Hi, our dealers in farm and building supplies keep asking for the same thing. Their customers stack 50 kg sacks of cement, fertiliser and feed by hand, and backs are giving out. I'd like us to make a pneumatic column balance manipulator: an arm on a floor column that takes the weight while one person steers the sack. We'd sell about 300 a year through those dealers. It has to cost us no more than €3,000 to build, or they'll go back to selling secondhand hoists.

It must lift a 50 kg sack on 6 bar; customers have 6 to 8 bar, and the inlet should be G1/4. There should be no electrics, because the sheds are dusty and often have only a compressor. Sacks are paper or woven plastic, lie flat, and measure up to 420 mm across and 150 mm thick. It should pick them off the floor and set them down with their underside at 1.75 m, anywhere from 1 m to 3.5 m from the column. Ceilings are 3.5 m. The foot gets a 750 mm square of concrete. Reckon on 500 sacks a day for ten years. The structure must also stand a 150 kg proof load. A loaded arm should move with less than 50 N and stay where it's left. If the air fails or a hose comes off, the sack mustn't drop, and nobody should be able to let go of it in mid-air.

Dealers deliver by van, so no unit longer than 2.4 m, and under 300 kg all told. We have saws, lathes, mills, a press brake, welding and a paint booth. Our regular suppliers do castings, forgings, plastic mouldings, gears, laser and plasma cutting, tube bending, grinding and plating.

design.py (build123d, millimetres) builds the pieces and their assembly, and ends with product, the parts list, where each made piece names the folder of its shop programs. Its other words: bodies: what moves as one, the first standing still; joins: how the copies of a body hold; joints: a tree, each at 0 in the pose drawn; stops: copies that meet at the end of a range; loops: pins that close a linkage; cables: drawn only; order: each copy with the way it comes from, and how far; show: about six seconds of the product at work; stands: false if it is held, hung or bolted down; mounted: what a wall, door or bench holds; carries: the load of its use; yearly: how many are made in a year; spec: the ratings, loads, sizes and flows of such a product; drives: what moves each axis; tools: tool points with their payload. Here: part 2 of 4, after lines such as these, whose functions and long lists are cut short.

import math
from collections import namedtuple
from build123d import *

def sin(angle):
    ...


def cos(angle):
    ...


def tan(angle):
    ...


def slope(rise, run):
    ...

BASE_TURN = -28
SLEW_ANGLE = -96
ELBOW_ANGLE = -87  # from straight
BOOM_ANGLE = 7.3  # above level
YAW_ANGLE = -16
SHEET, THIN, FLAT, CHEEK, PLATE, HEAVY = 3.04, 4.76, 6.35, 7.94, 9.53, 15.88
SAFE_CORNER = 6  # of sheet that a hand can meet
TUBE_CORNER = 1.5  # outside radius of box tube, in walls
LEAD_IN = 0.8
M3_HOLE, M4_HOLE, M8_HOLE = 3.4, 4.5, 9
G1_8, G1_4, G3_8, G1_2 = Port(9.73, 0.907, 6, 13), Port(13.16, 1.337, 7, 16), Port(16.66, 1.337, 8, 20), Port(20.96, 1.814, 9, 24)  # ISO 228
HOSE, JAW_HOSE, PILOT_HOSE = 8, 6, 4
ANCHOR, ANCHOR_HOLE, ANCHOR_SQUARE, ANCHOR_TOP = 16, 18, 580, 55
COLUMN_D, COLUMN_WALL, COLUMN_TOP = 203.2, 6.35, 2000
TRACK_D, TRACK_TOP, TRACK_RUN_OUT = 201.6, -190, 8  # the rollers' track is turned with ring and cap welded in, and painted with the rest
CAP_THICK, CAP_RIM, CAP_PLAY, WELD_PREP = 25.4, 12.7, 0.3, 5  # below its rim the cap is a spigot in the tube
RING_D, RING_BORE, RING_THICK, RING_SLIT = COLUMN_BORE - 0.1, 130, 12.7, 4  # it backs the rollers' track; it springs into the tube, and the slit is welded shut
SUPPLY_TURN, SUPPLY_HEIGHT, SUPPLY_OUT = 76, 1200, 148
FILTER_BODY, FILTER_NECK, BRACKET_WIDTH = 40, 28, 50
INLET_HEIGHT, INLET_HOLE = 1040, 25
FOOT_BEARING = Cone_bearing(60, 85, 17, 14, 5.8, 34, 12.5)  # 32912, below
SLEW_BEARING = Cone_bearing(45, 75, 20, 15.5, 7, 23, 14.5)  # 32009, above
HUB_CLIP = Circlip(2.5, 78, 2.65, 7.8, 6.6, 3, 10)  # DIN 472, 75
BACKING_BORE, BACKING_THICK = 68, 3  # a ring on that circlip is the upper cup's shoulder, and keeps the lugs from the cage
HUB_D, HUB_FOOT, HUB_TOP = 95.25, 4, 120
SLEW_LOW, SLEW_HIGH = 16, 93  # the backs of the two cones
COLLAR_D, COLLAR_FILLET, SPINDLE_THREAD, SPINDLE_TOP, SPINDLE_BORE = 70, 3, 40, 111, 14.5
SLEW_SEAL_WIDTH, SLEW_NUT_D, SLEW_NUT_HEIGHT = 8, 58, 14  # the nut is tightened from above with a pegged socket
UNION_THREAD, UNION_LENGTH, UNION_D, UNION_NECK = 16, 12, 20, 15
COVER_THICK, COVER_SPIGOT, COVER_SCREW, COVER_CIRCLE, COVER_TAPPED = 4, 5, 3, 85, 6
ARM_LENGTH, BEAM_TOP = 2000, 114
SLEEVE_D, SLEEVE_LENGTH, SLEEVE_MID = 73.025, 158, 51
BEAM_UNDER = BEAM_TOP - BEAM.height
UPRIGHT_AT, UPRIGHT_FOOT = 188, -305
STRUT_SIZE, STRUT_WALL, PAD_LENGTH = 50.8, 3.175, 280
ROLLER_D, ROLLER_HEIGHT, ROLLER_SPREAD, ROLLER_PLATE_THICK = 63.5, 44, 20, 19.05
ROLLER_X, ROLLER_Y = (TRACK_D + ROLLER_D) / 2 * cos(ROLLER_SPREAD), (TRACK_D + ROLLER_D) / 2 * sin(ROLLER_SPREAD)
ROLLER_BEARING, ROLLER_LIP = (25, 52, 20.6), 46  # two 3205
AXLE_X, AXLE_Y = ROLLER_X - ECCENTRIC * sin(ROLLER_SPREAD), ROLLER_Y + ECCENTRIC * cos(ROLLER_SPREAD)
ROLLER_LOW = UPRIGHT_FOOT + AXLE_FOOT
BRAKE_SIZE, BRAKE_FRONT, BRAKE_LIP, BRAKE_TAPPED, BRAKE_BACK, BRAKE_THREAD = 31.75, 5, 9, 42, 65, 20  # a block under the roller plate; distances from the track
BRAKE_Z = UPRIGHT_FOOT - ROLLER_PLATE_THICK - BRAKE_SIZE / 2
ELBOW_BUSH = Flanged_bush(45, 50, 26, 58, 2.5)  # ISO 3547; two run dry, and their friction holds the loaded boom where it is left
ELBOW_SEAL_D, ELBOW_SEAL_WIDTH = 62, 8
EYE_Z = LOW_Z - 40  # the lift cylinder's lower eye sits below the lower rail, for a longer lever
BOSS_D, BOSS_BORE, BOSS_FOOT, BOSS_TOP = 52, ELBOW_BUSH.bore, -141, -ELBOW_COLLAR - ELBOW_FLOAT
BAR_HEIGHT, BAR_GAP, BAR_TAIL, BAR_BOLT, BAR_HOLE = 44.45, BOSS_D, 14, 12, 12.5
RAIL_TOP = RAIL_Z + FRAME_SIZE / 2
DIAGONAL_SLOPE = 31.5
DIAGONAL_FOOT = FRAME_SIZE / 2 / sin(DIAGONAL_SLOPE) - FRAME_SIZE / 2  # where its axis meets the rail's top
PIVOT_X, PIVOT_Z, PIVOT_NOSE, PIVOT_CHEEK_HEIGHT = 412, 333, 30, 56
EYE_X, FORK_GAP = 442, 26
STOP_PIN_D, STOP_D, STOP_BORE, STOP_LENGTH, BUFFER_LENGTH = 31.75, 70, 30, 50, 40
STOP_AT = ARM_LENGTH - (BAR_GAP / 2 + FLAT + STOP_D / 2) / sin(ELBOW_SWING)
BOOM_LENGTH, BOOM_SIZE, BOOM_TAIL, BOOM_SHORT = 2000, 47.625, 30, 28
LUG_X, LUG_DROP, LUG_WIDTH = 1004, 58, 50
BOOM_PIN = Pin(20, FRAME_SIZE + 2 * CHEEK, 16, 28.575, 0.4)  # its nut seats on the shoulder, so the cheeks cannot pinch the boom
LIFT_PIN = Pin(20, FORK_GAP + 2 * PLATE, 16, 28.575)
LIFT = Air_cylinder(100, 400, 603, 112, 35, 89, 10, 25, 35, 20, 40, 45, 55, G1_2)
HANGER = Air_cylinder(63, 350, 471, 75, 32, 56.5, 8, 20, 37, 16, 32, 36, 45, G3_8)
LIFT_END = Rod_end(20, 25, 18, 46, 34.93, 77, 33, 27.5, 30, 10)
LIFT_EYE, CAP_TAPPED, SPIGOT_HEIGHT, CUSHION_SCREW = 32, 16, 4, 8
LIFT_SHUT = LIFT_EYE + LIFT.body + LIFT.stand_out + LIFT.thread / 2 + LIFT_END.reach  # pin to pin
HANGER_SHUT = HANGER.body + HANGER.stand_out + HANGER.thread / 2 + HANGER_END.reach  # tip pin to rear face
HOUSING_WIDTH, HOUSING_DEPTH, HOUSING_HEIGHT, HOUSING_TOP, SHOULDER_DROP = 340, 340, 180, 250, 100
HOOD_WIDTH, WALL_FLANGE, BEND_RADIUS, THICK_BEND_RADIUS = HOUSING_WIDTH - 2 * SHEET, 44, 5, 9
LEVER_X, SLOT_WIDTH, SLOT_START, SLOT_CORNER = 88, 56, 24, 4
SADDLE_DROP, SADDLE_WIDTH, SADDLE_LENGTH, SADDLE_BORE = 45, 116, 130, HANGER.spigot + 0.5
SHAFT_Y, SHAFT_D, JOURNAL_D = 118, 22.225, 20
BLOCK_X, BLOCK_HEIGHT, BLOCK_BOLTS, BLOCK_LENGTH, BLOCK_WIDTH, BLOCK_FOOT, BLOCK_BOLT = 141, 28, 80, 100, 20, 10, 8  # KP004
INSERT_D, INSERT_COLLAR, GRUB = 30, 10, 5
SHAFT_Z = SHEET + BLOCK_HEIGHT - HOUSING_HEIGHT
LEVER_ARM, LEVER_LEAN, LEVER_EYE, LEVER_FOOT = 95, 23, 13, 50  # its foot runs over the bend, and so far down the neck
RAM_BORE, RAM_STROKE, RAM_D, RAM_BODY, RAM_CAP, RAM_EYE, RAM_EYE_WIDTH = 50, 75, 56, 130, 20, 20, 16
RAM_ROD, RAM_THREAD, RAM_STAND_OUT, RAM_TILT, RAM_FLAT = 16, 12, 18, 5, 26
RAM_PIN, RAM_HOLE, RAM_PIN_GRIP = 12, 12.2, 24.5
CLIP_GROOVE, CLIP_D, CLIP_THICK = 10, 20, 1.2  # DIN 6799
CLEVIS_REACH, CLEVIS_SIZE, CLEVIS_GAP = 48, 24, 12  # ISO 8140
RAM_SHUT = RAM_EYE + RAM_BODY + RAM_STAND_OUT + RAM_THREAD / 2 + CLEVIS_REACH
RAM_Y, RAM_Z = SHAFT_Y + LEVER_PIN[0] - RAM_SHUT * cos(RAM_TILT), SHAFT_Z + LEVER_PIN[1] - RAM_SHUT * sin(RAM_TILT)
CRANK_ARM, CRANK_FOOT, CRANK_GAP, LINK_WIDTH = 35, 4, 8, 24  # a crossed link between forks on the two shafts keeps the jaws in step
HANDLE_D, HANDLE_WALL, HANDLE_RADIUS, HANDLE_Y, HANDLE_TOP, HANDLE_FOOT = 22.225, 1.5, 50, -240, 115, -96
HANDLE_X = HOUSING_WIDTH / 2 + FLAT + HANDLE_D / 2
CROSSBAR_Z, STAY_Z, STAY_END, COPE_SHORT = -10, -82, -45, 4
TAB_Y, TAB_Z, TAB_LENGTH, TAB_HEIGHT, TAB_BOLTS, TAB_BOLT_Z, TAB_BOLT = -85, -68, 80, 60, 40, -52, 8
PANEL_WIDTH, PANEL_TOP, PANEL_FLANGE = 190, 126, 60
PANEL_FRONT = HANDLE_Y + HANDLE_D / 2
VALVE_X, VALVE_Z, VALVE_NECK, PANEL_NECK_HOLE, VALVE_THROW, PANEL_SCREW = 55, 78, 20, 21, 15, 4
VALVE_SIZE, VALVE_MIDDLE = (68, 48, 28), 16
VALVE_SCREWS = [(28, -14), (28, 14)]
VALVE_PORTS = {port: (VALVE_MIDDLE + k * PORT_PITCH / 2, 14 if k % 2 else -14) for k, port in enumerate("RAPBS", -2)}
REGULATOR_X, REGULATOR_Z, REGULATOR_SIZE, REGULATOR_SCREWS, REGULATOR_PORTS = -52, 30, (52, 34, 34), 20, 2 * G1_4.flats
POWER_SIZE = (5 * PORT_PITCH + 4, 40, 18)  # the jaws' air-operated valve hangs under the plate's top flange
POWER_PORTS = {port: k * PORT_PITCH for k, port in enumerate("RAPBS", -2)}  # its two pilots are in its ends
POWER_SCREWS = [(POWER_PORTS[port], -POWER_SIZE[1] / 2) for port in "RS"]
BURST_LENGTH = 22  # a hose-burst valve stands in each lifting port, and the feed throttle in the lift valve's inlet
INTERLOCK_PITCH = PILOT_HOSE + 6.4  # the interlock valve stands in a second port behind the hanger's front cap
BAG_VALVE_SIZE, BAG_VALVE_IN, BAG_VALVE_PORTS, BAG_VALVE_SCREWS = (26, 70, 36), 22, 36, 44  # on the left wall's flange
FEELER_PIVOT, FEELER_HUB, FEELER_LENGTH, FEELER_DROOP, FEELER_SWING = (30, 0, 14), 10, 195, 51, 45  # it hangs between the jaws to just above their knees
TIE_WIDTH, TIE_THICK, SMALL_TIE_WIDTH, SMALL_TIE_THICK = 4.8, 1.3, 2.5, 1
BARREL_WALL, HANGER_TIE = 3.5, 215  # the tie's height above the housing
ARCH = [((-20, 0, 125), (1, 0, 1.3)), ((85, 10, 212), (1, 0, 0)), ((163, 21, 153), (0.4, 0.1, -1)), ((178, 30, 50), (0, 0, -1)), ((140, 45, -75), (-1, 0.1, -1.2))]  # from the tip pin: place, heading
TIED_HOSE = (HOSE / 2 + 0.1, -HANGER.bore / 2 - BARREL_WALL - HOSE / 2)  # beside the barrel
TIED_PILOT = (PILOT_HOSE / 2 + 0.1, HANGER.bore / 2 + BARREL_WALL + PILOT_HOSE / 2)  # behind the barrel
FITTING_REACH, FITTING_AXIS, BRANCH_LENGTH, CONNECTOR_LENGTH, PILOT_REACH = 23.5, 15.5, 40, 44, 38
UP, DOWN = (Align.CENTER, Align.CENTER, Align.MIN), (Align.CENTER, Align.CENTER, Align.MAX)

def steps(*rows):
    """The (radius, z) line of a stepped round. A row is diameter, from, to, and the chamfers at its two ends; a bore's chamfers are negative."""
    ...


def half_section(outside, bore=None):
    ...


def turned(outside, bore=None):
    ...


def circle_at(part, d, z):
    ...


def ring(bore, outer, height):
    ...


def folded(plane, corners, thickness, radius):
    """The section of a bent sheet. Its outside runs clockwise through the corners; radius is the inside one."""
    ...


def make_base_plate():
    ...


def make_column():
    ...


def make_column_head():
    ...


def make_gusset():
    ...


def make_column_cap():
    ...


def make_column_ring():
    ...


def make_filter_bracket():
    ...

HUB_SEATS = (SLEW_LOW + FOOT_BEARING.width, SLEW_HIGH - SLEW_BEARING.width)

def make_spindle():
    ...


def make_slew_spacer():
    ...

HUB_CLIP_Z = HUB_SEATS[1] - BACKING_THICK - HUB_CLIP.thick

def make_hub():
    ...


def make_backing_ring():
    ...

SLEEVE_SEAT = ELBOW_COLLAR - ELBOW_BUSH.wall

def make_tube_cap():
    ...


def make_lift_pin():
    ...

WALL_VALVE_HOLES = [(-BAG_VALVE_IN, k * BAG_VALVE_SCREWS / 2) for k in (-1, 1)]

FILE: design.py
def make_jaw_link():
    with BuildPart() as part:
        with BuildSketch():
            SlotCenterToCenter(LINK_LENGTH, LINK_WIDTH)
            with GridLocations(LINK_LENGTH, 0, 2, 1):
                Circle(RAM_HOLE / 2, mode=Mode.SUBTRACT)
        extrude(amount=FLAT)
    return part.part


def make_handle():
    with BuildPart() as part:
        with BuildLine(Plane.XZ) as path:
            FilletPolyline((-HANDLE_X, HANDLE_FOOT), (-HANDLE_X, HANDLE_TOP), (HANDLE_X, HANDLE_TOP), (HANDLE_X, HANDLE_FOOT), radius=HANDLE_RADIUS)
        with BuildSketch(Plane((-HANDLE_X, 0, HANDLE_FOOT))):
            Circle(HANDLE_D / 2)
            Circle(HANDLE_D / 2 - HANDLE_WALL, mode=Mode.SUBTRACT)
        sweep(path=path.line)
    return part.part


def coped_tube(start, end, copes):
    """Handle tube along x, notched for upright tubes of its own size at the copes."""
    with BuildPart() as part:
        with BuildSketch(Plane.YZ.offset(start)):
            Circle(HANDLE_D / 2)
            Circle(HANDLE_D / 2 - HANDLE_WALL, mode=Mode.SUBTRACT)
        extrude(amount=end - start)
        with Locations(*[(x, 0) for x in copes]):
            Hole(HANDLE_D / 2)
    return part.part


CROSSBAR = (COPE_SHORT - HANDLE_X, HANDLE_X - COPE_SHORT, (-HANDLE_X, HANDLE_X))
STAY = (COPE_SHORT, STAY_END - HANDLE_Y, (0,))


def make_crossbar():
    return coped_tube(*CROSSBAR)


def make_handle_stay():
    return coped_tube(*STAY)


def make_handle_tab():
    with BuildPart() as part:
        with BuildSketch():
            RectangleRounded(TAB_LENGTH, TAB_HEIGHT, 6)
            with Locations((0, TAB_BOLT_Z - TAB_Z)), GridLocations(TAB_BOLTS, 0, 2, 1):
                Circle(M8_HOLE / 2, mode=Mode.SUBTRACT)
        extrude(amount=FLAT)
    return part.part


PANEL_FOOT = CROSSBAR_Z - 6
PANEL_CORNERS = [(0, PANEL_FOOT), (0, PANEL_TOP), (PANEL_FLANGE, PANEL_TOP)]  # y = 0 is its front
PANEL_NECKS = [(-VALVE_X, VALVE_Z), (VALVE_X, VALVE_Z)]
PANEL_SCREWS = [(s * (x - VALVE_X), VALVE_Z + s * y) for s in (1, -1) for x, y in VALVE_SCREWS]
PANEL_SCREWS += [(REGULATOR_X + s * REGULATOR_SCREWS / 2, REGULATOR_Z + k * REGULATOR_SCREWS / 2) for s in (-1, 1) for k in (-1, 1)]
FLANGE_SCREWS = [(x, PANEL_FLANGE + y) for x, y in POWER_SCREWS]


def make_valve_plate():
    with BuildPart() as part:
        extrude(folded(Plane.YZ, PANEL_CORNERS, SHEET, BEND_RADIUS), PANEL_WIDTH / 2, both=True)
        fillet(part.edges().filter_by(lambda e: abs(e.length - SHEET) < 0.01), SAFE_CORNER)
        with Locations(Plane.XZ):
            with Locations(*PANEL_NECKS):
                Hole(PANEL_NECK_HOLE / 2, SHEET)
            with Locations(*PANEL_SCREWS):
                Hole(M4_HOLE / 2, SHEET)
        with Locations(Plane.XY.offset(PANEL_TOP)), Locations(*FLANGE_SCREWS):
            Hole(M4_HOLE / 2, SHEET)
    return part.part


# Bought: fasteners

FLATS = {8: 13, 12: 18, 16: 24, 20: 30}
BOLT_HEAD = {8: 5.3, 12: 7.5}
NUT_HEIGHT = {8: 6.8, 12: 10.8, 16: 14.8}
WASHER = {8: (8.4, 16, 1.6), 12: (13, 24, 2.5), 16: (17, 30, 3)}
LARGE_WASHER, RIBBED_WASHER = (13, 37, 3), (8.4, 13, 0.8)


def hexagon(flats, height):
    """With its corners bevelled, on z = 0."""
    with BuildPart() as part:
        with BuildSketch():
            RegularPolygon(flats / 2, 6, major_radius=False)
        extrude(amount=height)
        bevel, corner = 0.06 * flats, 0.6 * flats
        revolve(half_section([(0.49 * flats, 0), (corner, bevel), (corner, height - bevel), (0.49 * flats, height)]), Axis.Z, mode=Mode.INTERSECT)
    return part.part


def make_bolt(d, length):
    with BuildPart() as part:
        add(hexagon(FLATS[d], BOLT_HEAD[d]))
        revolve(half_section(steps((d, -length, 0, 0.6, 0))), Axis.Z)
    return part.part


def make_nut(d, height):
    with BuildPart() as part:
        add(hexagon(FLATS[d], height))
        Hole(d / 2)
    return part.part


def make_lock_nut(d):
    with BuildPart() as part:
        add(hexagon(FLATS[d], NUT_HEIGHT[d]))
        with Locations((0, 0, NUT_HEIGHT[d])):
            Cone(0.47 * FLATS[d], 0.4 * FLATS[d], 0.3 * d, align=UP)
        Hole(d / 2)
    return part.part


def make_washer(d):
    return ring(*WASHER[d])


def socket_screw(outside, top, key, depth):
    with BuildPart() as part:
        revolve(half_section(outside), Axis.Z)
        with BuildSketch(Plane.XY.offset(top)):
            RegularPolygon(key / 2, 6, major_radius=False)
        extrude(amount=-depth, mode=Mode.SUBTRACT)
    return part.part


def make_cap_screw(length):
    return socket_screw(steps((8, -length, 0, 0.6, 0), (13, 0, 8, 0, 0.7)), 8, 6, 4.4)


def make_cover_screw():
    return socket_screw(steps((COVER_SCREW, -8, 0, 0.35, 0), (5.5, 0, 3, 0, 0.3)), 3, 2.5, 1.65)


def make_button_screw():
    return socket_screw([(1.5, -10), (2, -9.5), (2, 0), (3.8, 0), (3.8, 0.35), (3.4, 0.9), (2.6, 1.7), (1.55, 2.2)], 2.2, 2.5, 1.3)


def make_grub_screw():
    return socket_screw(steps((GRUB, -GRUB, 0, 0.7, 0.4)), 0, 2.5, 2)


def make_brake_screw():
    """As long as it is thick."""
    return socket_screw(steps((BRAKE_THREAD, -BRAKE_THREAD, 0, 1.5, 1)), 0, 10, 10)


def make_anchor():
    """What stands above the floor; the rest is bonded into the concrete."""
    return turned(steps((ANCHOR, 0, ANCHOR_TOP, 0, 1)))


def make_ram_pin():
    groove = RAM_PIN_GRIP + CLIP_THICK + 0.05
    return turned(steps((18, -3, 0, 0.6, 0), (RAM_PIN - 0.1, 0, RAM_PIN_GRIP, 0, 0), (CLIP_GROOVE, RAM_PIN_GRIP, groove, 0, 0), (RAM_PIN - 0.1, groove, groove + 3, 0, LEAD_IN)))


def make_e_clip():
    with BuildPart() as part:
        add(ring(CLIP_GROOVE, CLIP_D, CLIP_THICK))
        Box(CLIP_D, 0.85 * CLIP_GROOVE, CLIP_D, align=(Align.MIN, Align.CENTER, Align.CENTER), mode=Mode.SUBTRACT)
    return part.part


def make_circlip(c):
    """Sprung into its groove; the gap is toward -y."""
    outer = c.groove / 2
    eye, across = outer - c.lug + c.hole, c.gap / 2 + c.hole
    with BuildPart() as part:
        with BuildSketch():
            Circle(outer)
            with Locations((0, -0.2 * c.back)):
                Circle(outer - 0.8 * c.back, mode=Mode.SUBTRACT)
            with Locations((0, c.lug - outer)):
                Rectangle(2 * (across + c.hole), c.lug, align=(Align.CENTER, Align.MAX))
            Circle(outer, mode=Mode.INTERSECT)
            Rectangle(c.gap, c.groove, align=(Align.CENTER, Align.MAX), mode=Mode.SUBTRACT)
            with Locations((across, -eye), (-across, -eye)):
                Circle(c.hole / 2, mode=Mode.SUBTRACT)
        extrude(amount=c.thick)
    return part.part


def make_slew_nut():
    with BuildPart() as part:
        revolve(half_section(steps((SLEW_NUT_D, 0, 9, 0.5, 0.5), (SLEW_NUT_D - 8, 9, SLEW_NUT_HEIGHT, 0, 1.5)), steps((SPINDLE_THREAD, 0, SLEW_NUT_HEIGHT, 0, 0))), Axis.Z)
        with PolarLocations(SLEW_NUT_D / 2, 4):
            Box(5, 6, SLEW_NUT_HEIGHT, align=UP, mode=Mode.SUBTRACT)
    return part.part


def make_grease_nipple():
    with BuildPart() as part:
        with BuildSketch():
            RegularPolygon(3.5, 6, major_radius=False)
        extrude(amount=3)
        revolve(half_section([(2.4, -5.5), (3, -4.9), (3, 3), (2.45, 4.4), (2.45, 5.8), (3.25, 6.8), (3.25, 7.9), (1.6, 10.5)]), Axis.Z)
        Cylinder(1.25, 11, mode=Mode.SUBTRACT)
    return part.part


# Bought: bearings and seals

def roller_axis(b):
    """The rollers' lean, the height of the apex that all the cones share, and from there to a roller's middle."""
    pitch = (b.bore + b.outer) / 2
    lean = b.angle * pitch / (pitch + b.roller)
    return lean, 0.47 * b.width - pitch / 2 / tan(lean), pitch / 2 / sin(lean)


def make_bearing_cup(b):
    apex = roller_axis(b)[1]
    with BuildPart() as part:
        Cylinder(b.outer / 2, b.cup, align=UP)
        fillet(part.edges().filter_by(GeomType.CIRCLE).sort_by(Axis.Z)[0], 1)
        Cone(0.04 - apex * tan(b.angle), 0.04 + (b.cup - apex) * tan(b.angle), b.cup, align=UP, mode=Mode.SUBTRACT)
    return part.part


def make_bearing_cone(b):
    lean, apex, middle = roller_axis(b)
    taper, long = b.angle - lean, 0.68 * b.width
    low, high = 0.13 * b.width, 0.81 * b.width  # the raceway lies between two ribs
    r_low, r_high = ((z - apex) * tan(lean - taper) + 0.05 for z in (low, high))
    cage, flare, rib = (b.bore + b.outer) / 4 + 0.2 * b.roller, 0.41 * b.width * tan(lean), 0.12 * b.roller
    with BuildPart() as part:
        with Locations((0, 0, (low + high) / 2)):
            Cone(cage - flare, cage + flare, 0.82 * b.width)
            Cone(cage - flare - rib, cage + flare - rib, 0.82 * b.width, mode=Mode.SUBTRACT)
        with Locations(*[Rot(0, 0, 360 * k / b.count) * Pos(0, 0, apex) * Rot(0, lean, 0) * Pos(0, 0, middle) for k in range(b.count)]):
            Cone((middle - long / 2) * tan(taper), (middle + long / 2) * tan(taper), long)
        race = [(r_low + rib, 0), (r_low + rib, low), (r_low, low), (r_high, high), (r_high + 0.35 * b.roller, high), (r_high + 0.35 * b.roller, b.width)]
        revolve(half_section(race, steps((b.bore, 0, b.width, 0, -1))), Axis.Z)
    return part.part


def make_elbow_bush():
    """The underside of its flange lies on z = 0."""
    b = ELBOW_BUSH
    with BuildPart() as part:
        revolve(half_section(steps((b.outer, b.wall - b.length, 0, 0.4, 0), (b.flange, 0, b.wall, 0, 0)), steps((b.bore, b.wall - b.length, b.wall, 0, 0))), Axis.Z)
        fillet(circle_at(part, b.bore, b.wall), 0.9 * b.wall)
        Box(0.45, b.flange, 2 * b.length, align=(Align.CENTER, Align.MAX, Align.CENTER), mode=Mode.SUBTRACT)  # the joint
    return part.part


ROLLER_RACE = ROLLER_BEARING[0] + 0.32 * (ROLLER_BEARING[1] - ROLLER_BEARING[0])


def make_roller_inner_ring():
    return ring(ROLLER_BEARING[0], ROLLER_RACE, ROLLER_BEARING[2])


def make_roller_outer_ring():
    """With its balls and its two seals, which lie below the faces."""
    outer, width = ROLLER_BEARING[1:]
    return turned(steps((outer, 0, width, 0.3, 0.3)), steps((outer - 8, 0, 0.6, 0, 0), (ROLLER_RACE + 0.6, 0.6, width - 0.6, 0, 0), (outer - 8, width - 0.6, width, 0, 0)))


def make_shaft_seal(shaft, outer, width):
    """The closed side on z = 0."""
    case = [(0.93, 0), (1, 0.1), (1, 0.9), (0.93, 1), (0.76, 1), (0.72, 0.95), (0.72, 0.28)]
    lip = [(0.3, 0.28), (0.25, 0.42), (0.3, 0.56), (0.3, 0.76), (0.36, 0.8), (0.36, 0.88), (0.3, 0.95), (0.23, 0.95), (0, 0.72), (0.205, 0.28), (0.22, 0)]
    return turned([((shaft + a * (outer - shaft)) / 2, b * width) for a, b in case], [(shaft / 2 + a * width, b * width) for a, b in lip[::-1]])


def make_pillow_block():
    """The shaft runs along z, the foot lies toward -y."""
    with BuildPart() as part:
        with BuildSketch():
            Circle(BLOCK_HEIGHT - 1)
            Rectangle(2 * BLOCK_HEIGHT - 2, BLOCK_HEIGHT, align=(Align.CENTER, Align.MAX))
            with Locations((0, -BLOCK_HEIGHT)):
                Rectangle(BLOCK_LENGTH, BLOCK_FOOT, align=(Align.CENTER, Align.MIN))
        extrude(amount=BLOCK_WIDTH / 2, both=True)
        Hole(INSERT_D / 2 + 0.3)
        Cylinder(INSERT_D / 2 + 4.03, 8.1, mode=Mode.SUBTRACT)
        with Locations(Plane.XZ), GridLocations(BLOCK_BOLTS, 0, 2, 1):
            Hole(M8_HOLE / 2)
    return part.part


GRUB_AT = -(BLOCK_WIDTH + INSERT_COLLAR) / 2


def make_block_insert():
    with BuildPart() as part:
        revolve(half_section(steps((INSERT_D, -BLOCK_WIDTH / 2 - INSERT_COLLAR, -4, 0, 0), (INSERT_D + 8, -4, 4, 0, 0), (INSERT_D, 4, BLOCK_WIDTH / 2, 0, 0))), Axis.Z)
        Hole(JOURNAL_D / 2)
        with Locations(Plane((0, -INSERT_D / 2, GRUB_AT), z_dir=(0, -1, 0))):
            Hole(GRUB / 2, INSERT_D / 2)
    return part.part


def make_rod_end(e):
    """The bore runs along y, the shank along -z."""
    with BuildPart() as part:
        Cylinder(e.head / 2, e.eye_width, rotation=(90, 0, 0))
        fillet(part.edges().filter_by(GeomType.CIRCLE), 0.15 * e.eye_width)
        with Locations((0, 0, -e.reach)):
            Cylinder(e.neck / 2 - 0.1, e.reach - e.head / 2 - 5, align=UP)
        with Locations((0, 0, -e.head / 2)):
            Box(0.8 * e.neck, e.eye_width - 1, 12)
        with BuildSketch(Plane.XY.offset(-e.reach)):
            RegularPolygon(e.flats / 2, 6, major_radius=False)
        extrude(amount=e.hexagon)
        with Locations((0, 0, -e.reach)):
            Cylinder(e.bore / 2, e.tapped, align=UP, mode=Mode.SUBTRACT)
        Sphere(e.ball / 2 + 0.03, mode=Mode.SUBTRACT)
    return part.part


def make_rod_end_ball(e):
    with BuildPart() as part:
        Sphere(e.ball / 2)
        Box(e.ball, e.ball_width, e.ball, mode=Mode.INTERSECT)
        Cylinder(e.bore / 2, e.ball_width, rotation=(90, 0, 0), mode=Mode.SUBTRACT)
    return part.part


# Bought: cylinders. The rear face lies on z = 0, the rod points up, the ports face -y

def end_cap(c, low, tie_depth):
    with BuildPart() as part:
        with BuildSketch(Plane.XY.offset(low)):
            RectangleRounded(c.square, c.square, 0.09 * c.square)
        extrude(amount=c.cap)
        with Locations((0, 0, low + c.cap)), GridLocations(c.ties, c.ties, 2, 2):
            Hole(c.tie / 2, tie_depth)
        with Locations(Plane((0, -c.square / 2, low + c.cap / 2), z_dir=(0, -1, 0))):
            Hole(c.port.d / 2, c.port.length + 2)
            Hole(4, c.square / 2 - c.rod / 2 - 4)
        with Locations(Plane((c.square / 4, -c.square / 2, low + c.cap / 2), z_dir=(0, -1, 0))):  # the sunk screw of the end cushion
            Hole(CUSHION_SCREW / 2, 1.5)
            Box(1, CUSHION_SCREW - 2, 6, mode=Mode.SUBTRACT)
        with Locations((0, -c.rod / 2 - 9, low + c.cap / 2)):  # the port opens into the barrel
            Cylinder(4, c.cap / 2, align=DOWN if low else UP, mode=Mode.SUBTRACT)
    return part.part


def make_front_cap(c):
    with BuildPart() as part:
        add(end_cap(c, c.body - c.cap, c.cap))
        revolve(half_section(steps((c.spigot - 0.15, c.body, c.body + SPIGOT_HEIGHT, 0, 0.5), (c.collar, c.body + SPIGOT_HEIGHT, c.body + 0.55 * c.stand_out, 0, 3))), Axis.Z)
        with Locations((0, 0, c.body)):
            Hole(c.rod / 2 + 0.05)
    return part.part


def make_hanger_front_cap():
    middle, way = HANGER.body - HANGER.cap / 2, HANGER.rod / 2 + 9
    with BuildPart() as part:
        add(make_front_cap(HANGER))
        with Locations(Plane((0, HANGER.square / 2, middle), z_dir=(0, 1, 0))):
            Hole(G1_8.d / 2, G1_8.length + 2)
            Hole(2, HANGER.square / 2 - way + 3)
        with Locations((0, way, middle)):
            Cylinder(1.5, HANGER.cap / 2, align=DOWN, mode=Mode.SUBTRACT)
    return part.part


def make_lift_rear_cap():
    with BuildPart() as part:
        add(end_cap(LIFT, 0, LIFT.cap))
        with BuildSketch(Plane.XZ):
            Rectangle(BAR_HEIGHT, LIFT_EYE, align=(Align.CENTER, Align.MAX))
            with Locations((0, -LIFT_EYE)):
                Circle(BAR_HEIGHT / 2)
        extrude(amount=LIFT_END.eye_width / 2, both=True)
        with Locations((0, 0, -LIFT_EYE)):
            Sphere(LIFT_END.ball / 2 + 0.03, mode=Mode.SUBTRACT)
    return part.part


def make_hanger_rear_cap():
    with BuildPart() as part:
        add(end_cap(HANGER, 0, HANGER.cap))
        revolve(half_section(steps((HANGER.spigot - 0.15, -SPIGOT_HEIGHT, 0, 0.5, 0))), Axis.Z)
    return part.part


def make_barrel(c):
    return turned(steps((c.bore + 2 * BARREL_WALL, c.cap, c.body - c.cap, 0, 0)), steps((c.bore, c.cap, c.body - c.cap, 0, 0)))


def make_tie_rod(c):
    with BuildPart() as part:
        revolve(half_section(steps((c.tie, CAP_TAPPED + 1, c.body, 0, 0))), Axis.Z)
        with Locations((0, 0, c.body)):
            add(hexagon(1.5 * c.tie, 0.4 * c.tie))
    return part.part


def make_piston_rod(c):
    """Drawn in. A stop tube on the piston fills what the barrel has beyond the stroke."""
    shoulder, piston = c.body + c.stand_out, c.cap + 30
    return turned(steps(
        (c.bore - 0.1, c.cap, piston, 1, 1),
        (c.bore - 2, piston, c.body - c.cap - c.stroke, 0, 1),
        (c.rod, c.body - c.cap - c.stroke, shoulder, 0, 0.5),
        (c.thread, shoulder, shoulder + c.screwed, 0, 1)))


RAM_PORTS = (RAM_EYE + RAM_CAP / 2, RAM_EYE + RAM_BODY - RAM_CAP / 2)


def make_ram_barrel():
    """A jaw's cylinder, from its rear pin, which runs along x; the ports face -x."""
    front = RAM_EYE + RAM_BODY
    with BuildPart() as part:
        revolve(half_section(steps(
            (RAM_D, RAM_EYE, RAM_EYE + RAM_CAP, 2, 0),
            (RAM_BORE + 3, RAM_EYE + RAM_CAP, front - RAM_CAP, 0, 0),
            (RAM_D, front - RAM_CAP, front, 0, 2),
            (2 * RAM_ROD, front, front + 12, 0, 1))), Axis.Z)
        with BuildSketch(Plane.YZ):
            Circle(RAM_PIN)
            Rectangle(2 * RAM_PIN, RAM_EYE, align=(Align.CENTER, Align.MIN))
            Circle(RAM_PIN / 2 + 0.05, mode=Mode.SUBTRACT)
        extrude(amount=RAM_EYE_WIDTH / 2, both=True)
        with Locations((0, 0, RAM_EYE + RAM_CAP)):
            Cylinder(RAM_BORE / 2, RAM_BODY - 2 * RAM_CAP, align=UP, mode=Mode.SUBTRACT)
            Cylinder(RAM_ROD / 2 + 0.05, RAM_BODY, align=UP, mode=Mode.SUBTRACT)
        for z, inward in zip(RAM_PORTS, (UP, DOWN)):
            with Locations(Plane((-RAM_FLAT, 0, z), x_dir=(0, 1, 0), z_dir=(-1, 0, 0))):
                Box(RAM_D, RAM_CAP - 2, RAM_D, align=UP, mode=Mode.SUBTRACT)
                Hole(G1_8.d / 2, G1_8.length + 2)
                Hole(2.5, 14)
            with Locations((11 - RAM_FLAT, 0, z)):
                Cylinder(2, RAM_CAP / 2, align=inward, mode=Mode.SUBTRACT)
    return part.part


RAM_SHOULDER = RAM_EYE + RAM_BODY + RAM_STAND_OUT


def make_ram_rod():
    piston = RAM_EYE + RAM_BODY - RAM_CAP - RAM_STROKE
    return turned(steps((RAM_BORE - 0.1, RAM_EYE + RAM_CAP, piston, 1, 1), (RAM_ROD, piston, RAM_SHOULDER, 0, 0.5), (RAM_THREAD, RAM_SHOULDER, RAM_SHOULDER + 24, 0, 1)))


def make_clevis():
    with BuildPart() as part:
        with BuildSketch(Plane.YZ):
            Circle(CLEVIS_SIZE / 2)
            Rectangle(CLEVIS_SIZE, CLEVIS_REACH - 16, align=(Align.CENTER, Align.MAX))
            Circle(RAM_PIN / 2 + 0.05, mode=Mode.SUBTRACT)
        extrude(amount=CLEVIS_SIZE / 2, both=True)
        Box(CLEVIS_GAP, 2 * CLEVIS_SIZE, CLEVIS_REACH, mode=Mode.SUBTRACT)
        with Locations((0, 0, -CLEVIS_REACH)):
            Cylinder(10, 16, align=UP)
            Cylinder(RAM_THREAD / 2, CLEVIS_REACH / 2, align=UP, mode=Mode.SUBTRACT)
    return part.part


# Bought: valves and fittings. A fitting seats on z = 0, its thread points down

def stud(port):
    with BuildPart() as part:
        with BuildSketch():
            RegularPolygon(port.flats / 2, 6, major_radius=False)
        extrude(amount=5)
        revolve(half_section(steps((port.d, -port.length, 0, 0.6, 0))), Axis.Z)
    return part.part


def socket_outside(hose, low, high):
    return steps((hose + 6, low, high - 2.5, 0, 0.6), (hose + 2, high - 2.5, high - 1.4, 0, 0), (hose + 4, high - 1.4, high, 0, 0.3))


def make_straight_fitting(port, hose):
    with BuildPart() as part:
        add(stud(port))
        revolve(half_section(socket_outside(hose, 5, FITTING_REACH)), Axis.Z)
        with Locations((0, 0, FITTING_REACH)):
            Hole(hose / 2 + 0.1, 17)
            Hole(hose / 2 - 1)
    return part.part


def make_elbow_fitting(port, hose, button=False):
    """The hose comes in from +x."""
    with BuildPart() as part:
        add(stud(port))
        revolve(half_section(steps((hose + 6.6, 5, FITTING_AXIS + hose / 2 + 4, 0, 2))), Axis.Z)
        if button:
            revolve(half_section(steps((6, FITTING_AXIS, 27, 0, 0), (12, 27, 31, 0.5, 1))), Axis.Z)
        with Locations(Plane.YZ.shift_origin((0, 0, FITTING_AXIS))):
            add(turned(socket_outside(hose, 0, FITTING_REACH)))
            Cylinder(hose / 2 - 1.2, FITTING_REACH, align=UP, mode=Mode.SUBTRACT)
            with Locations((0, 0, FITTING_REACH)):
                Hole(hose / 2 + 0.1, 17)
        with Locations((0, 0, FITTING_AXIS + 3)):
            Cylinder(hose / 2 - 1, FITTING_AXIS + port.length + 3, align=DOWN, mode=Mode.SUBTRACT)
    return part.part


def make_ram_fitting(tee):
    """An elbow with a pilot's socket on top. In the tee that is open to the hose; in the check valve it ends on the piston that lifts the poppet."""
    with BuildPart() as part:
        add(make_elbow_fitting(G1_8, JAW_HOSE))
        revolve(half_section(socket_outside(PILOT_HOSE, FITTING_AXIS + 5, PILOT_REACH)), Axis.Z)
        with Locations((0, 0, PILOT_REACH)):
            Hole(PILOT_HOSE / 2 + 0.1, 14)
            if tee:
                Hole(PILOT_HOSE / 2 - 0.8)
    return part.part


def make_branch(hose, port=None):
    """A Y: two sockets side by side along y at the top, and a thread or a third socket below."""
    apart = hose + 6.4
    with BuildPart() as part:
        add(stud(port) if port else turned([(r, -z) for r, z in socket_outside(hose, -5, 10)][::-1]))
        Cylinder(hose / 2 + 2.5, 14, align=UP)
        with BuildSketch(Plane.XY.offset(12)):
            SlotCenterToCenter(apart, hose + 6.4, rotation=90)
        extrude(amount=10)
        with GridLocations(0, apart, 1, 2):
            add(turned(socket_outside(hose, 22, BRANCH_LENGTH)))
        with Locations((0, 0, BRANCH_LENGTH)), GridLocations(0, apart, 1, 2):
            Hole(hose / 2 + 0.1, BRANCH_LENGTH - 18)
        with BuildSketch(Plane.XY.offset(15)):
            SlotCenterToCenter(apart, hose - 2, rotation=90)
        extrude(amount=4, mode=Mode.SUBTRACT)
        with Locations((0, 0, 16)):
            Cylinder(hose / 2 - 1.2 if port else hose / 2 + 0.1, BRANCH_LENGTH, align=DOWN, mode=Mode.SUBTRACT)
    return part.part


def make_port_valve(port, flats, bore):
    """Male to female; the poppet or needle is not drawn."""
    with BuildPart() as part:
        add(stud(port))
        add(hexagon(flats, BURST_LENGTH))
        with Locations((0, 0, BURST_LENGTH)):
            Hole(port.d / 2, port.length + 2)
            Hole(bore / 2)
    return part.part


def make_burst_valve(port):
    return make_port_valve(port, port.flats + 3, HOSE)


def make_feed_throttle():
    with BuildPart() as part:
        add(make_port_valve(G1_8, G1_8.flats, HOSE - 3))
        with Locations(Plane((0, 0, 8), z_dir=(0, 1, 0))):
            add(turned(steps((6, 4, 11, 0, 0), (9, 11, 15, 0.5, 0.5))))
    return part.part


def make_hose_connector():
    with BuildPart() as part:
        revolve(half_section(socket_outside(HOSE, 0, CONNECTOR_LENGTH / 2)), Axis.Z)
        mirror(about=Plane.XY)
        Hole(HOSE / 2 + 0.1)
        add(ring(HOSE - 2, HOSE + 1, 4))
    return part.part


def make_interlock_valve():
    """Its two hoses come in from +x; the screw on top sets its threshold."""
    sockets = [Plane.YZ.shift_origin((0, s * INTERLOCK_PITCH / 2, FITTING_AXIS)) for s in (1, -1)]
    with BuildPart() as part:
        add(stud(G1_8))
        revolve(half_section(steps((22, 6, 25, 1, 1.5), (8, 25, 30, 0, 0.5))), Axis.Z)
        Cylinder(5, 6, align=UP)
        with Locations(*sockets):
            add(turned(socket_outside(PILOT_HOSE, 0, FITTING_REACH)))
            with Locations((0, 0, FITTING_REACH)):
                Hole(PILOT_HOSE / 2 + 0.1, 14)
        with Locations((0, 0, 8)):
            Cylinder(2, 8 + G1_8.length, align=DOWN, mode=Mode.SUBTRACT)
    return part.part


def make_silencer(port, throttle=False):
    with BuildPart() as part:
        add(stud(port))
        with Locations((0, 0, 5)):
            Cone(0.55 * port.d, 0.4 * port.d, 9, align=UP)
        Hole(0.25 * port.d)
        if throttle:
            revolve(half_section(steps((0.7 * port.d, 14, 18, 0, 0.5), (6, 18, 26, 0, 0.5))), Axis.Z)
            with Locations(Plane.YZ.shift_origin((0, 0, 9.5))):
                Hole(2.5)
    return part.part


def make_union_stem():
    with BuildPart() as part:
        revolve(half_section(steps((UNION_THREAD, -UNION_LENGTH, 0, 0.8, 0), (UNION_D, 0, UNION_NECK, 0, 0), (10, UNION_NECK, UNION_NECK + 16, 0, 0), (12, UNION_NECK + 16, UNION_NECK + 18, 0, 0))), Axis.Z)
        with Locations((0, 0, UNION_NECK)):
            add(hexagon(19, 7))
        Hole(3)
        with Locations((0, 0, 6)):
            Cylinder(HOSE / 2 + 0.1, 6 + UNION_LENGTH, align=DOWN, mode=Mode.SUBTRACT)
    return part.part


UNION_OUTLET = UNION_NECK + 26


def make_union_head():
    with BuildPart() as part:
        revolve(half_section(steps((UNION_D - 2, UNION_NECK + 7.2, UNION_OUTLET + 9, 0, 2.5))), Axis.Z)
        with Locations(Plane.YZ.shift_origin((0, 0, UNION_OUTLET))):
            add(turned(socket_outside(HOSE, 0, FITTING_REACH)))
            Cylinder(2.8, FITTING_REACH, align=UP, mode=Mode.SUBTRACT)
            with Locations((0, 0, FITTING_REACH)):
                Hole(HOSE / 2 + 0.1, 17)
        revolve(half_section(steps((10.1, UNION_NECK, UNION_NECK + 15.9, 0, 0), (12.2, UNION_NECK + 15.9, UNION_NECK + 18.1, 0, 0), (6, UNION_NECK + 18.1, UNION_OUTLET + 3, 0, 0))), Axis.Z, mode=Mode.SUBTRACT)
    return part.part


VALVE_PIVOT = 5


def make_hand_valve(ports):
    """Its front lies on z = 0 behind the plate, the ports are in its back."""
    with BuildPart() as part:
        with Locations((VALVE_MIDDLE, 0, 0)):
            Box(*VALVE_SIZE, align=DOWN)
        chamfer(part.edges().filter_by(Axis.Z), 1.5)
        Cylinder(VALVE_NECK / 2, VALVE_PIVOT + 3, align=UP)
        with Locations((0, 0, VALVE_PIVOT)):
            Sphere(6.55, mode=Mode.SUBTRACT)
        with Locations(*VALVE_SCREWS):
            Hole(PANEL_SCREW / 2, 10)
        with Locations(*[Plane((*VALVE_PORTS[p], -VALVE_SIZE[2]), z_dir=(0, 0, -1)) for p in ports]):
            Hole(G1_8.d / 2, G1_8.length + 2)
    return part.part


def make_valve_lever():
    with BuildPart() as part:
        Sphere(6.5)
        revolve(half_section([(3, 0), (3, 14), (6, 14), (7.5, 44), (6.5, 49), (3.5, 52)]), Axis.Z)
    return part.part


POWER_MOUTHS = {port: Plane((x, 0, -POWER_SIZE[2] / 2), x_dir=(1, 0, 0), z_dir=(0, 1, 0)) for port, x in POWER_PORTS.items()}
POWER_MOUTHS |= {pilot: Plane((s * POWER_SIZE[0] / 2, -POWER_SIZE[1] / 2, -POWER_SIZE[2] / 2), x_dir=(0, 1, 0), z_dir=(s, 0, 0)) for pilot, s in (("shut", 1), ("open", -1))}


def make_power_valve():
    """Its top lies on z = 0 under the flange; the ports are in its back, on y = 0."""
    with BuildPart() as part:
        Box(*POWER_SIZE, align=(Align.CENTER, Align.MAX, Align.MAX))
        chamfer(part.edges().filter_by(Axis.Z), 1.5)
        with Locations(*POWER_SCREWS):
            Hole(PANEL_SCREW / 2, 10)
        with Locations(*POWER_MOUTHS.values()):
            Hole(G1_8.d / 2, G1_8.length + 2)
    return part.part


BAG_VALVE_MOUTHS = [(0, s * BAG_VALVE_PORTS / 2, BAG_VALVE_SIZE[2]) for s in (-1, 1)]  # in, out
BAG_VALVE_FEET = [(0, y) for x, y in WALL_VALVE_HOLES]


def make_bag_valve():
    """It stands on z = 0; the fork of its feeler points to +x."""
    with BuildPart() as part:
        Box(*BAG_VALVE_SIZE, align=UP)
        chamfer(part.edges().filter_by(Axis.Z), 1.5)
        with BuildSketch(Plane.XZ.shift_origin(FEELER_PIVOT)):
            Circle(8)
            Rectangle(FEELER_PIVOT[0], 16, align=(Align.MAX, Align.CENTER))
            Circle(2.53, mode=Mode.SUBTRACT)
        extrude(amount=FEELER_HUB, both=True)
        with Locations(FEELER_PIVOT):
            Box(18, FEELER_HUB + 0.2, 18, mode=Mode.SUBTRACT)
        with Locations(*BAG_VALVE_MOUTHS):
            Hole(G1_4.d / 2, G1_4.length + 2)
        with Locations(*[Plane((x, y, 0), z_dir=(0, 0, -1)) for x, y in BAG_VALVE_FEET]):
            Hole(PANEL_SCREW / 2, 10)
    return part.part


def make_feeler():
    """From its pivot, along x. The ball keeps it from piercing a sack."""
    with BuildPart() as part:
        Cylinder(6, FEELER_HUB, rotation=(90, 0, 0))
        Cylinder(2.5, 2 * FEELER_HUB, rotation=(90, 0, 0))
        with BuildSketch(Plane.YZ):
            Circle(2)
        extrude(amount=FEELER_LENGTH)
        with Locations((FEELER_LENGTH, 0, 0)):
            Sphere(8)
    return part.part


def make_regulator():
    with BuildPart() as part:
        Box(*REGULATOR_SIZE, align=DOWN)
        chamfer(part.edges().filter_by(Axis.X), 2)
        with Locations(Plane((-REGULATOR_SIZE[0] / 2, 0, -REGULATOR_SIZE[2] / 2), z_dir=(-1, 0, 0))):
            add(turned(steps((22, 0, 8, 0, 0), (27, 8, 30, 1, 3))))
        with GridLocations(REGULATOR_SCREWS, REGULATOR_SCREWS, 2, 2):
            Hole(PANEL_SCREW / 2, 10)
        with Locations(Plane((0, 0, -REGULATOR_SIZE[2]), x_dir=(1, 0, 0), z_dir=(0, 0, -1))), GridLocations(REGULATOR_PORTS, 0, 2, 1):
            Hole(G1_4.d / 2, G1_4.length + 2)
    return part.part

def make_filter_regulator():
    """Its shoulder lies on z = 0; air comes in at +y and leaves at -y, the gauge stands at +x."""
    with BuildPart() as part:
        Box(FILTER_BODY, FILTER_BODY, FILTER_BODY, align=DOWN)
        chamfer(part.edges().filter_by(Axis.Z), 3)
        revolve(half_section(steps((FILTER_NECK, 0, 14, 0, 0), (FILTER_NECK - 3, 14, 48, 0, 3))), Axis.Z)
        revolve(half_section(steps((10, -122, -108, 1, 0), (FILTER_BODY - 4, -108, -FILTER_BODY, 9, 0))), Axis.Z)  # bowl and drain
        with Locations(*[Plane((0, s * FILTER_BODY / 2, -FILTER_BODY / 2), z_dir=(0, s, 0)) for s in (-1, 1)]):
            Hole(G1_4.d / 2, 11)
            Hole(3.5, FILTER_BODY / 2)
        with Locations(Plane((FILTER_BODY / 2, 0, -FILTER_BODY / 2), z_dir=(1, 0, 0))):
            Hole(G1_8.d / 2, G1_8.length + 2)
    return part.part


def make_filter_nut():
    with BuildPart() as part:
        add(hexagon(FILTER_NECK + 6, 6))
        Hole(FILTER_NECK / 2)
    return part.part


def make_gauge():
    with BuildPart() as part:
        add(stud(G1_8))
        revolve(half_section(steps((12, 5, 10, 0, 0), (39, 10, 34, 2, 1))), Axis.Z)
        with Locations((0, 0, 34)):
            Hole(17, 3)
    return part.part


COCK_MALE, COCK_SEAT, COCK_BALL = 9, 12, 11.2  # the ball's centre is the origin, the male end points to -x


def make_cock():
    with BuildPart() as part:
        with Locations(Plane.YZ):
            add(turned(steps((G1_4.d, -COCK_SEAT - COCK_MALE, -COCK_SEAT, 0.8, 0), (19, -COCK_SEAT, COCK_SEAT, 0, 0))))
            with Locations((0, 0, 10)):
                add(hexagon(20, 11))
            Hole(4)
            with Locations((0, 0, COCK_SEAT + COCK_MALE)):
                Hole(G1_4.d / 2, COCK_MALE)
        Cylinder(5, 16.7, align=UP)
        Cylinder(4, 2 * COCK_SEAT, rotation=(0, 90, 0), mode=Mode.SUBTRACT)
        Sphere(COCK_BALL / 2 + 0.15, mode=Mode.SUBTRACT)
        Cylinder(2.6, 17, align=UP, mode=Mode.SUBTRACT)
    return part.part


def make_cock_handle():
    with BuildPart() as part:
        Sphere(COCK_BALL / 2)
        Cylinder(2.5, 18, align=UP)
        Cylinder(4, 2 * COCK_SEAT, rotation=(0, 90, 0), mode=Mode.SUBTRACT)
        with BuildSketch(Plane.XY.offset(17)):
            Circle(5)
            SlotOverall(22, 5.5)
        extrude(amount=10)
    return part.part


def make_grommet(hole, wall, bore):
    return turned(steps((hole + 1.6, -wall - 2.5, -wall, 1.2, 0), (hole, -wall, 0, 0, 0), (hole + 5, 0, 2, 0, 0.7)), steps((bore, -wall - 2.5, 2, -0.4, -0.4)))


def make_stop_buffer():
    span = (STOP_LENGTH - BUFFER_LENGTH, STOP_LENGTH)
    return turned(steps((STOP_D, *span, 2, 2)), steps((STOP_BORE, *span, -1.5, -1.5)))


def make_handle_plug():
    return turned(steps((HANDLE_D, -3, 0, 1, 0), (HANDLE_D - 2 * HANDLE_WALL + 0.6, 0, 10, 0, 1)))


def tie_outline(tube, grown):
    y, z = tube.width / 2 + grown, tube.height / 2 + grown
    with BuildSketch(Plane.YZ) as outline:
        Polygon((-y, -z), (y, -z), (y, z), (HOSE + 1, z + HOSE + 0.4), (-HOSE - 1, z + HOSE + 0.4), (-y, z), align=None)
        fillet(outline.vertices(), TUBE_CORNER * tube.wall + grown)
    return outline.sketch


def make_hose_tie(tube):
    """Drawn round a tube along x and the hoses on its top."""
    with BuildPart() as part:
        extrude(tie_outline(tube, TIE_THICK), TIE_WIDTH / 2, both=True)
        extrude(tie_outline(tube, 0), TIE_WIDTH, both=True, mode=Mode.SUBTRACT)
        with Locations((0, -(tube.width + TIE_THICK) / 2, 0)):
            Box(8, 5, 8, align=(Align.CENTER, Align.MAX, Align.CENTER))
    return part.part


def make_hanger_tie():
    """Drawn round the hanger's tie rods, its barrel, the two hoses and the two pilot lines."""
    rod, barrel = HANGER.ties / 2, HANGER.bore / 2 + BARREL_WALL - HANGER.tie / 2 + 0.2
    back = TIED_PILOT[1] + (PILOT_HOSE - HANGER.tie) / 2
    half = [TIED_HOSE, (rod, -rod), (barrel, 0), (rod, rod), (TIED_PILOT[0], back)]
    with BuildPart() as part:
        with BuildSketch():
            Polygon(*half, *[(-u, v) for u, v in half[::-1]], align=None)
            inside = offset(amount=HANGER.tie / 2)
            offset(amount=TIE_THICK)
            add(inside, mode=Mode.SUBTRACT)
        extrude(amount=TIE_WIDTH / 2, both=True)
        with Locations((0, back + (HANGER.tie + TIE_THICK) / 2, 0)):
            Box(8, 5, 8, align=(Align.CENTER, Align.MIN, Align.CENTER))
    return part.part


def make_arch_tie():
    """Drawn round two hoses that run along z, side by side in x."""
    with BuildPart() as part:
        with BuildSketch():
            SlotCenterToCenter(HOSE + 0.2, HOSE + 2 * SMALL_TIE_THICK)
            SlotCenterToCenter(HOSE + 0.2, HOSE, mode=Mode.SUBTRACT)
        extrude(amount=SMALL_TIE_WIDTH / 2, both=True)
        with Locations((0, (HOSE + SMALL_TIE_THICK) / 2, 0)):
            Box(4.5, 3.5, 4.5, align=(Align.CENTER, Align.MIN, Align.CENTER))
    return part.part


# Where the links stand

def facing(at, way, across=None):
    return Plane(at, x_dir=across, z_dir=way).location


def sideways(x, y, z, thickness):
    """For a plate that stands along x with its middle at y."""
    return Pos(x, y + thickness / 2, z) * Rot(90, 0, 0)


def on_arch(at, heading):
    """The two hoses lie side by side along its x."""
    outward = Vector(heading).cross(Y).normalized()
    return facing(at, heading, outward + outward.cross(Vector(heading).normalized()))


def lug_at(angle):
    return PIVOT_X + LUG_X * cos(angle) + LUG_DROP * sin(angle), PIVOT_Z + LUG_X * sin(angle) - LUG_DROP * cos(angle)


def included(a, b, opposite):
    return math.degrees(math.acos((a * a + b * b - opposite * opposite) / (2 * a * b)))


def boom_angle(pins_apart):
    between = included(math.hypot(EYE_X - PIVOT_X, EYE_Z - PIVOT_Z), math.hypot(LUG_X, LUG_DROP), pins_apart)
    return slope(EYE_Z - PIVOT_Z, EYE_X - PIVOT_X) + between + slope(LUG_DROP, LUG_X)


LIFT_LENGTH = math.dist(lug_at(BOOM_ANGLE), (EYE_X, EYE_Z))
LIFT_SLOPE = slope(lug_at(BOOM_ANGLE)[1] - EYE_Z, lug_at(BOOM_ANGLE)[0] - EYE_X)
LIFT_OUT = LIFT_LENGTH - LIFT_SHUT
RAM_BASE = math.dist((SHAFT_Y, SHAFT_Z), (RAM_Y, RAM_Z))
JAW_SWING = included(RAM_BASE, LEVER_ARM, RAM_SHUT + RAM_STROKE) - included(RAM_BASE, LEVER_ARM, RAM_SHUT)
LINK_LEAN = math.degrees(math.asin(CRANK_ARM / SHAFT_Y))
CRANK_ANGLES = [LINK_LEAN + s * (90 + JAW_SWING / 2) for s in (1, -1)]  # square to the link at mid-stroke
LINK_ENDS = [Vector(0, s * SHAFT_Y + CRANK_ARM * cos(a), SHAFT_Z + CRANK_ARM * sin(a)) for s, a in zip((1, -1), CRANK_ANGLES)]
LINK_LENGTH = (LINK_ENDS[0] - LINK_ENDS[1]).length

X, Y, Z = Vector(1, 0, 0), Vector(0, 1, 0), Vector(0, 0, 1)
AT_BASE = Rot(0, 0, BASE_TURN)
AT_SUPPLY = Rot(0, 0, SUPPLY_TURN)
AT_FILTER = AT_SUPPLY * Pos(SUPPLY_OUT, 0, SUPPLY_HEIGHT)
AT_COCK = AT_FILTER * facing((0, FILTER_BODY / 2 + COCK_SEAT, -FILTER_BODY / 2), X, Y)
AT_OUTLET = AT_FILTER * facing((0, -FILTER_BODY / 2, -FILTER_BODY / 2), -Y, -Z)
AT_ARM = Pos(0, 0, COLUMN_TOP) * Rot(0, 0, SLEW_ANGLE)
AT_UNION = AT_ARM * Pos(0, 0, SPINDLE_TOP)
AT_ROLLERS = [AT_ARM * Pos(ROLLER_X, s * ROLLER_Y, ROLLER_LOW) for s in (1, -1)]
AT_AXLES = [AT_ARM * facing((AXLE_X, s * AXLE_Y, UPRIGHT_FOOT), -Z, (sin(ROLLER_SPREAD), -s * cos(ROLLER_SPREAD), 0)) for s in (1, -1)]
AT_STOP = AT_ARM * facing((STOP_AT, 0, BEAM_UNDER - STRUT_SIZE), -Z)
AT_BRAKE = AT_ARM * facing((TRACK_D / 2, 0, BRAKE_Z), X, Z)
AT_SLEEVE = AT_ARM * Pos(ARM_LENGTH, 0, SLEEVE_MID)
AT_FRAME = AT_SLEEVE * Rot(0, 0, ELBOW_ANGLE)
AT_DIAGONAL = AT_FRAME * Pos(DIAGONAL_FOOT, 0, RAIL_TOP) * Rot(0, -DIAGONAL_SLOPE, 0)
AT_PIVOT = AT_FRAME * Pos(PIVOT_X, 0, PIVOT_Z)
AT_BOOM = AT_PIVOT * Rot(0, -BOOM_ANGLE, 0)
AT_EYE = AT_FRAME * Pos(EYE_X, 0, EYE_Z)
AT_LUG = AT_BOOM * Pos(LUG_X, 0, -LUG_DROP)
AT_TIP = AT_BOOM * Pos(BOOM_LENGTH, 0, 0)
AT_LIFT = AT_EYE * Rot(0, 90 - LIFT_SLOPE, 0) * Pos(0, 0, LIFT_EYE)
AT_LIFT_END = AT_LIFT * Pos(0, 0, LIFT_LENGTH - LIFT_EYE)
AT_LIFT_PORT = AT_LIFT * facing((0, -LIFT.square / 2, LIFT.cap / 2), -Y, (-cos(35), 0, sin(35)))
AT_PLUMB = AT_TIP * Rot(0, BOOM_ANGLE, 0)
AT_ARCH = [AT_PLUMB * on_arch(*station) for station in ARCH]
AT_HANGER = AT_PLUMB * Pos(0, 0, -HANGER_SHUT) * Rot(0, 0, 180 + YAW_ANGLE)
AT_GRIPPER = AT_HANGER * Pos(0, 0, SADDLE_DROP)
AT_HANGER_PORT = AT_HANGER * facing((0, -HANGER.square / 2, HANGER.body - HANGER.cap / 2), -Y, -Z)
AT_LIFT_ELBOW, AT_HANGER_ELBOW = (port * Pos(0, 0, BURST_LENGTH) for port in (AT_LIFT_PORT, AT_HANGER_PORT))
AT_HALVES = [AT_GRIPPER, AT_GRIPPER * Rot(0, 0, 180)]  # the far jaw with its drive, and the near one
AT_JAWS = [half * Pos(0, SHAFT_Y, SHAFT_Z) for half in AT_HALVES]
AT_BLOCKS = [jaw * facing((s * BLOCK_X, 0, 0), s * X, s * Y) for jaw in AT_JAWS for s in (1, -1)]
AT_INSERTS = [block * Rot(0, 0, turn) for block, turn in zip(AT_BLOCKS, (90, -90, 90, -90))]  # the grub screws face outward
AT_CRANKS = [AT_GRIPPER * Pos(end) * Rot(angle, 0, 0) for end, angle in zip(LINK_ENDS, CRANK_ANGLES)]  # at their pins, y away from the shaft
AT_LINK = AT_GRIPPER * facing((LINK_ENDS[0] + LINK_ENDS[1]) / 2, X, LINK_ENDS[0] - LINK_ENDS[1])
AT_RAMS = [half * Pos(LEVER_X, RAM_Y, RAM_Z) * Rot(RAM_TILT - 90, 0, 0) for half in AT_HALVES]
AT_RAM_PORTS = [ram * facing((-RAM_FLAT, 0, z), -X, out) for ram, outs in zip(AT_RAMS, ((-Y, -Z), (Z, Z))) for z, out in zip(RAM_PORTS, outs)]
AT_PANEL = AT_GRIPPER * Pos(0, PANEL_FRONT + SHEET, 0) * Rot(90, 0, 0)  # on its back, z toward the operator
AT_VALVES = [AT_PANEL * Pos(-VALVE_X, VALVE_Z, 0), AT_PANEL * Pos(VALVE_X, VALVE_Z, 0) * Rot(0, 0, 180)]  # lift, jaws
AT_REGULATOR = AT_PANEL * Pos(REGULATOR_X, REGULATOR_Z, 0)
AT_POWER = AT_GRIPPER * Pos(0, PANEL_FRONT + PANEL_FLANGE, PANEL_TOP - SHEET)
EMPTY_PORT = {p: AT_REGULATOR * facing((s * REGULATOR_PORTS / 2, 0, -REGULATOR_SIZE[2]), -Z, X) for p, s in (("in", -1), ("out", 1))}
POWER_PORT = {p: AT_POWER * mouth.location for p, mouth in POWER_MOUTHS.items()}
LIFT_PORT, JAW_PORT = ({p: valve * facing((*at, -VALVE_SIZE[2]), -Z, X) for p, at in VALVE_PORTS.items()} for valve in AT_VALVES)
LIFT_PORT["A"] *= Rot(0, 0, 90)  # the two sockets of these branches lie level
JAW_PORT["P"] *= Rot(0, 0, 90)
AT_CHECK = LIFT_PORT["P"] * Pos(0, 0, BURST_LENGTH)
AT_INTERLOCK = AT_HANGER * facing((0, HANGER.square / 2, HANGER.body - HANGER.cap / 2), Y, -Z)
AT_BAG_VALVE = AT_GRIPPER * Pos(BAG_VALVE_IN - HOUSING_WIDTH / 2, 0, SHEET - HOUSING_HEIGHT)
AT_BAG_PORTS = [AT_BAG_VALVE * Pos(mouth) for mouth in BAG_VALVE_MOUTHS]
AT_FEELER = AT_BAG_VALVE * Pos(FEELER_PIVOT) * Rot(0, FEELER_DROOP, 0)
AT_BRANCH = AT_GRIPPER * facing((-12, -70, 305), Z, Y)
AT_CONNECTORS = [AT_GRIPPER * facing((-48, -88, 385), (-0.7, 0, 0.7)), AT_BOOM * facing((178, HOSE / 2 + 0.1, 56), (-1, 0, 1))]  # z points upstream
ANCHORS = [AT_BASE * place for place in GridLocations(ANCHOR_SQUARE, ANCHOR_SQUARE, 2, 2)]
PIN_WASHER_PLACES = [AT_PIVOT * facing((0, BOOM_PIN.grip / 2 + BOOM_PIN.proud, 0), Y), *[fork * facing((0, LIFT_PIN.grip / 2, 0), Y) for fork in (AT_EYE, AT_LUG)]]
HANGER_SCREW_PLACES = [AT_HANGER * place * Pos(0, 0, -THIN) * Rot(180, 0, 0) for place in GridLocations(HANGER.ties, HANGER.ties, 2, 2)]
BLOCK_BOLT_PLACES = [jaw * Pos(s * BLOCK_X, k * BLOCK_BOLTS / 2, -BLOCK_HEIGHT) for jaw in AT_JAWS for s in (1, -1) for k in (1, -1)]
TAB_BOLT_PLACES = [AT_GRIPPER * facing((s * HOUSING_WIDTH / 2, TAB_Y + k * TAB_BOLTS / 2, TAB_BOLT_Z), s * X) for s in (1, -1) for k in (1, -1)]
RAM_PIN_PLACES = [ram * facing((-RAM_PIN_GRIP / 2, 0, z), X, -Y) for ram in AT_RAMS for z in (0, RAM_SHUT)] + [crank * facing((-RAM_PIN_GRIP / 2, 0, 0), X, -Y) for crank in AT_CRANKS]
FLIP = Rot(180, 0, 0)
BAR_GRIP = BAR_GAP + 2 * FLAT

if __name__ == "__main__":
    washer, lock_nut = {d: make_washer(d) for d in WASHER}, {d: make_lock_nut(d) for d in NUT_HEIGHT}
    nipple, button, tube_cap, lift_pin = make_grease_nipple(), make_button_screw(), make_tube_cap(), make_lift_pin()
    elbow_seal = make_shaft_seal(BOSS_D, ELBOW_SEAL_D, ELBOW_SEAL_WIDTH)
    foot_seat, slew_seat = AT_ARM * Pos(0, 0, HUB_SEATS[0]) * FLIP, AT_ARM * Pos(0, 0, HUB_SEATS[1])
    elbow_seats = [AT_SLEEVE * Pos(0, 0, -SLEEVE_SEAT) * FLIP, AT_SLEEVE * Pos(0, 0, SLEEVE_SEAT)]
    roller_seats = [roller * Pos(0, 0, z) for roller in AT_ROLLERS for z in (0, ROLLER_BEARING[2])]
    assembly = Compound(children=[
        AT_BASE * make_base_plate(),  # Base plate-1
        AT_SUPPLY * make_column(),  # Column-1
        AT_ARM * make_column_head(),  # Column head-1
        *[AT_BASE * Rot(0, 0, 45 + 90 * k) * sideways(COLUMN_D / 2, 0, HEAVY, FLAT) * make_gusset() for k in range(4)],  # Gusset
        AT_ARM * Pos(0, 0, ROLLER_LOW + (ROLLER_HEIGHT - RING_THICK) / 2) * Rot(0, 0, 180) * make_column_ring(),  # Column ring-1
        AT_ARM * Pos(0, 0, -CAP_THICK) * make_column_cap(),  # Column cap-1
        AT_ARM * make_spindle(),  # Spindle-1
        *[place * make_anchor() for place in ANCHORS],  # Anchor
        *[place * Pos(0, 0, HEAVY) * washer[ANCHOR] for place in ANCHORS],  # Anchor washer
        *[place * Pos(0, 0, HEAVY + WASHER[ANCHOR][2]) * make_nut(ANCHOR, NUT_HEIGHT[ANCHOR]) for place in ANCHORS],  # Anchor nut
        AT_SUPPLY * Pos(0, 0, SUPPLY_HEIGHT) * make_filter_bracket(),  # Filter bracket-1
        AT_FILTER * make_filter_regulator(),  # Filter regulator-1
        AT_FILTER * Pos(0, 0, THIN) * make_filter_nut(),  # Filter nut-1
        AT_FILTER * facing((FILTER_BODY / 2, 0, -FILTER_BODY / 2), X) * make_gauge(),  # Gauge-1
        AT_COCK * make_cock(),  # Shut-off valve-1
        AT_COCK * make_cock_handle(),  # Shut-off handle-1
        AT_OUTLET * make_elbow_fitting(G1_4, HOSE),  # Outlet elbow-1
        AT_SUPPLY * facing((COLUMN_D / 2, 0, INLET_HEIGHT), X) * make_grommet(INLET_HOLE, COLUMN_WALL + 1.2, HOSE + 2),  # Column grommet-1
        AT_ARM * make_hub(),  # Hub-1
        foot_seat * make_bearing_cup(FOOT_BEARING),  # Foot bearing cup-1
        foot_seat * make_bearing_cone(FOOT_BEARING),  # Foot bearing cone-1
        AT_ARM * Pos(0, 0, HUB_CLIP_Z) * make_circlip(HUB_CLIP),  # Hub circlip-1
        AT_ARM * Pos(0, 0, HUB_SEATS[1] - BACKING_THICK) * make_backing_ring(),  # Backing ring-1
        AT_ARM * make_slew_spacer(),  # Slew spacer-1
        slew_seat * make_bearing_cup(SLEW_BEARING),  # Slew bearing cup-1
        slew_seat * make_bearing_cone(SLEW_BEARING),  # Slew bearing cone-1
        AT_ARM * Pos(0, 0, HUB_FOOT + 1 + SLEW_SEAL_WIDTH) * FLIP * make_shaft_seal(COLLAR_D, FOOT_BEARING.outer, SLEW_SEAL_WIDTH),  # Slew seal-1
        AT_ARM * Pos(0, 0, SLEW_HIGH) * make_slew_nut(),  # Slew nut-1
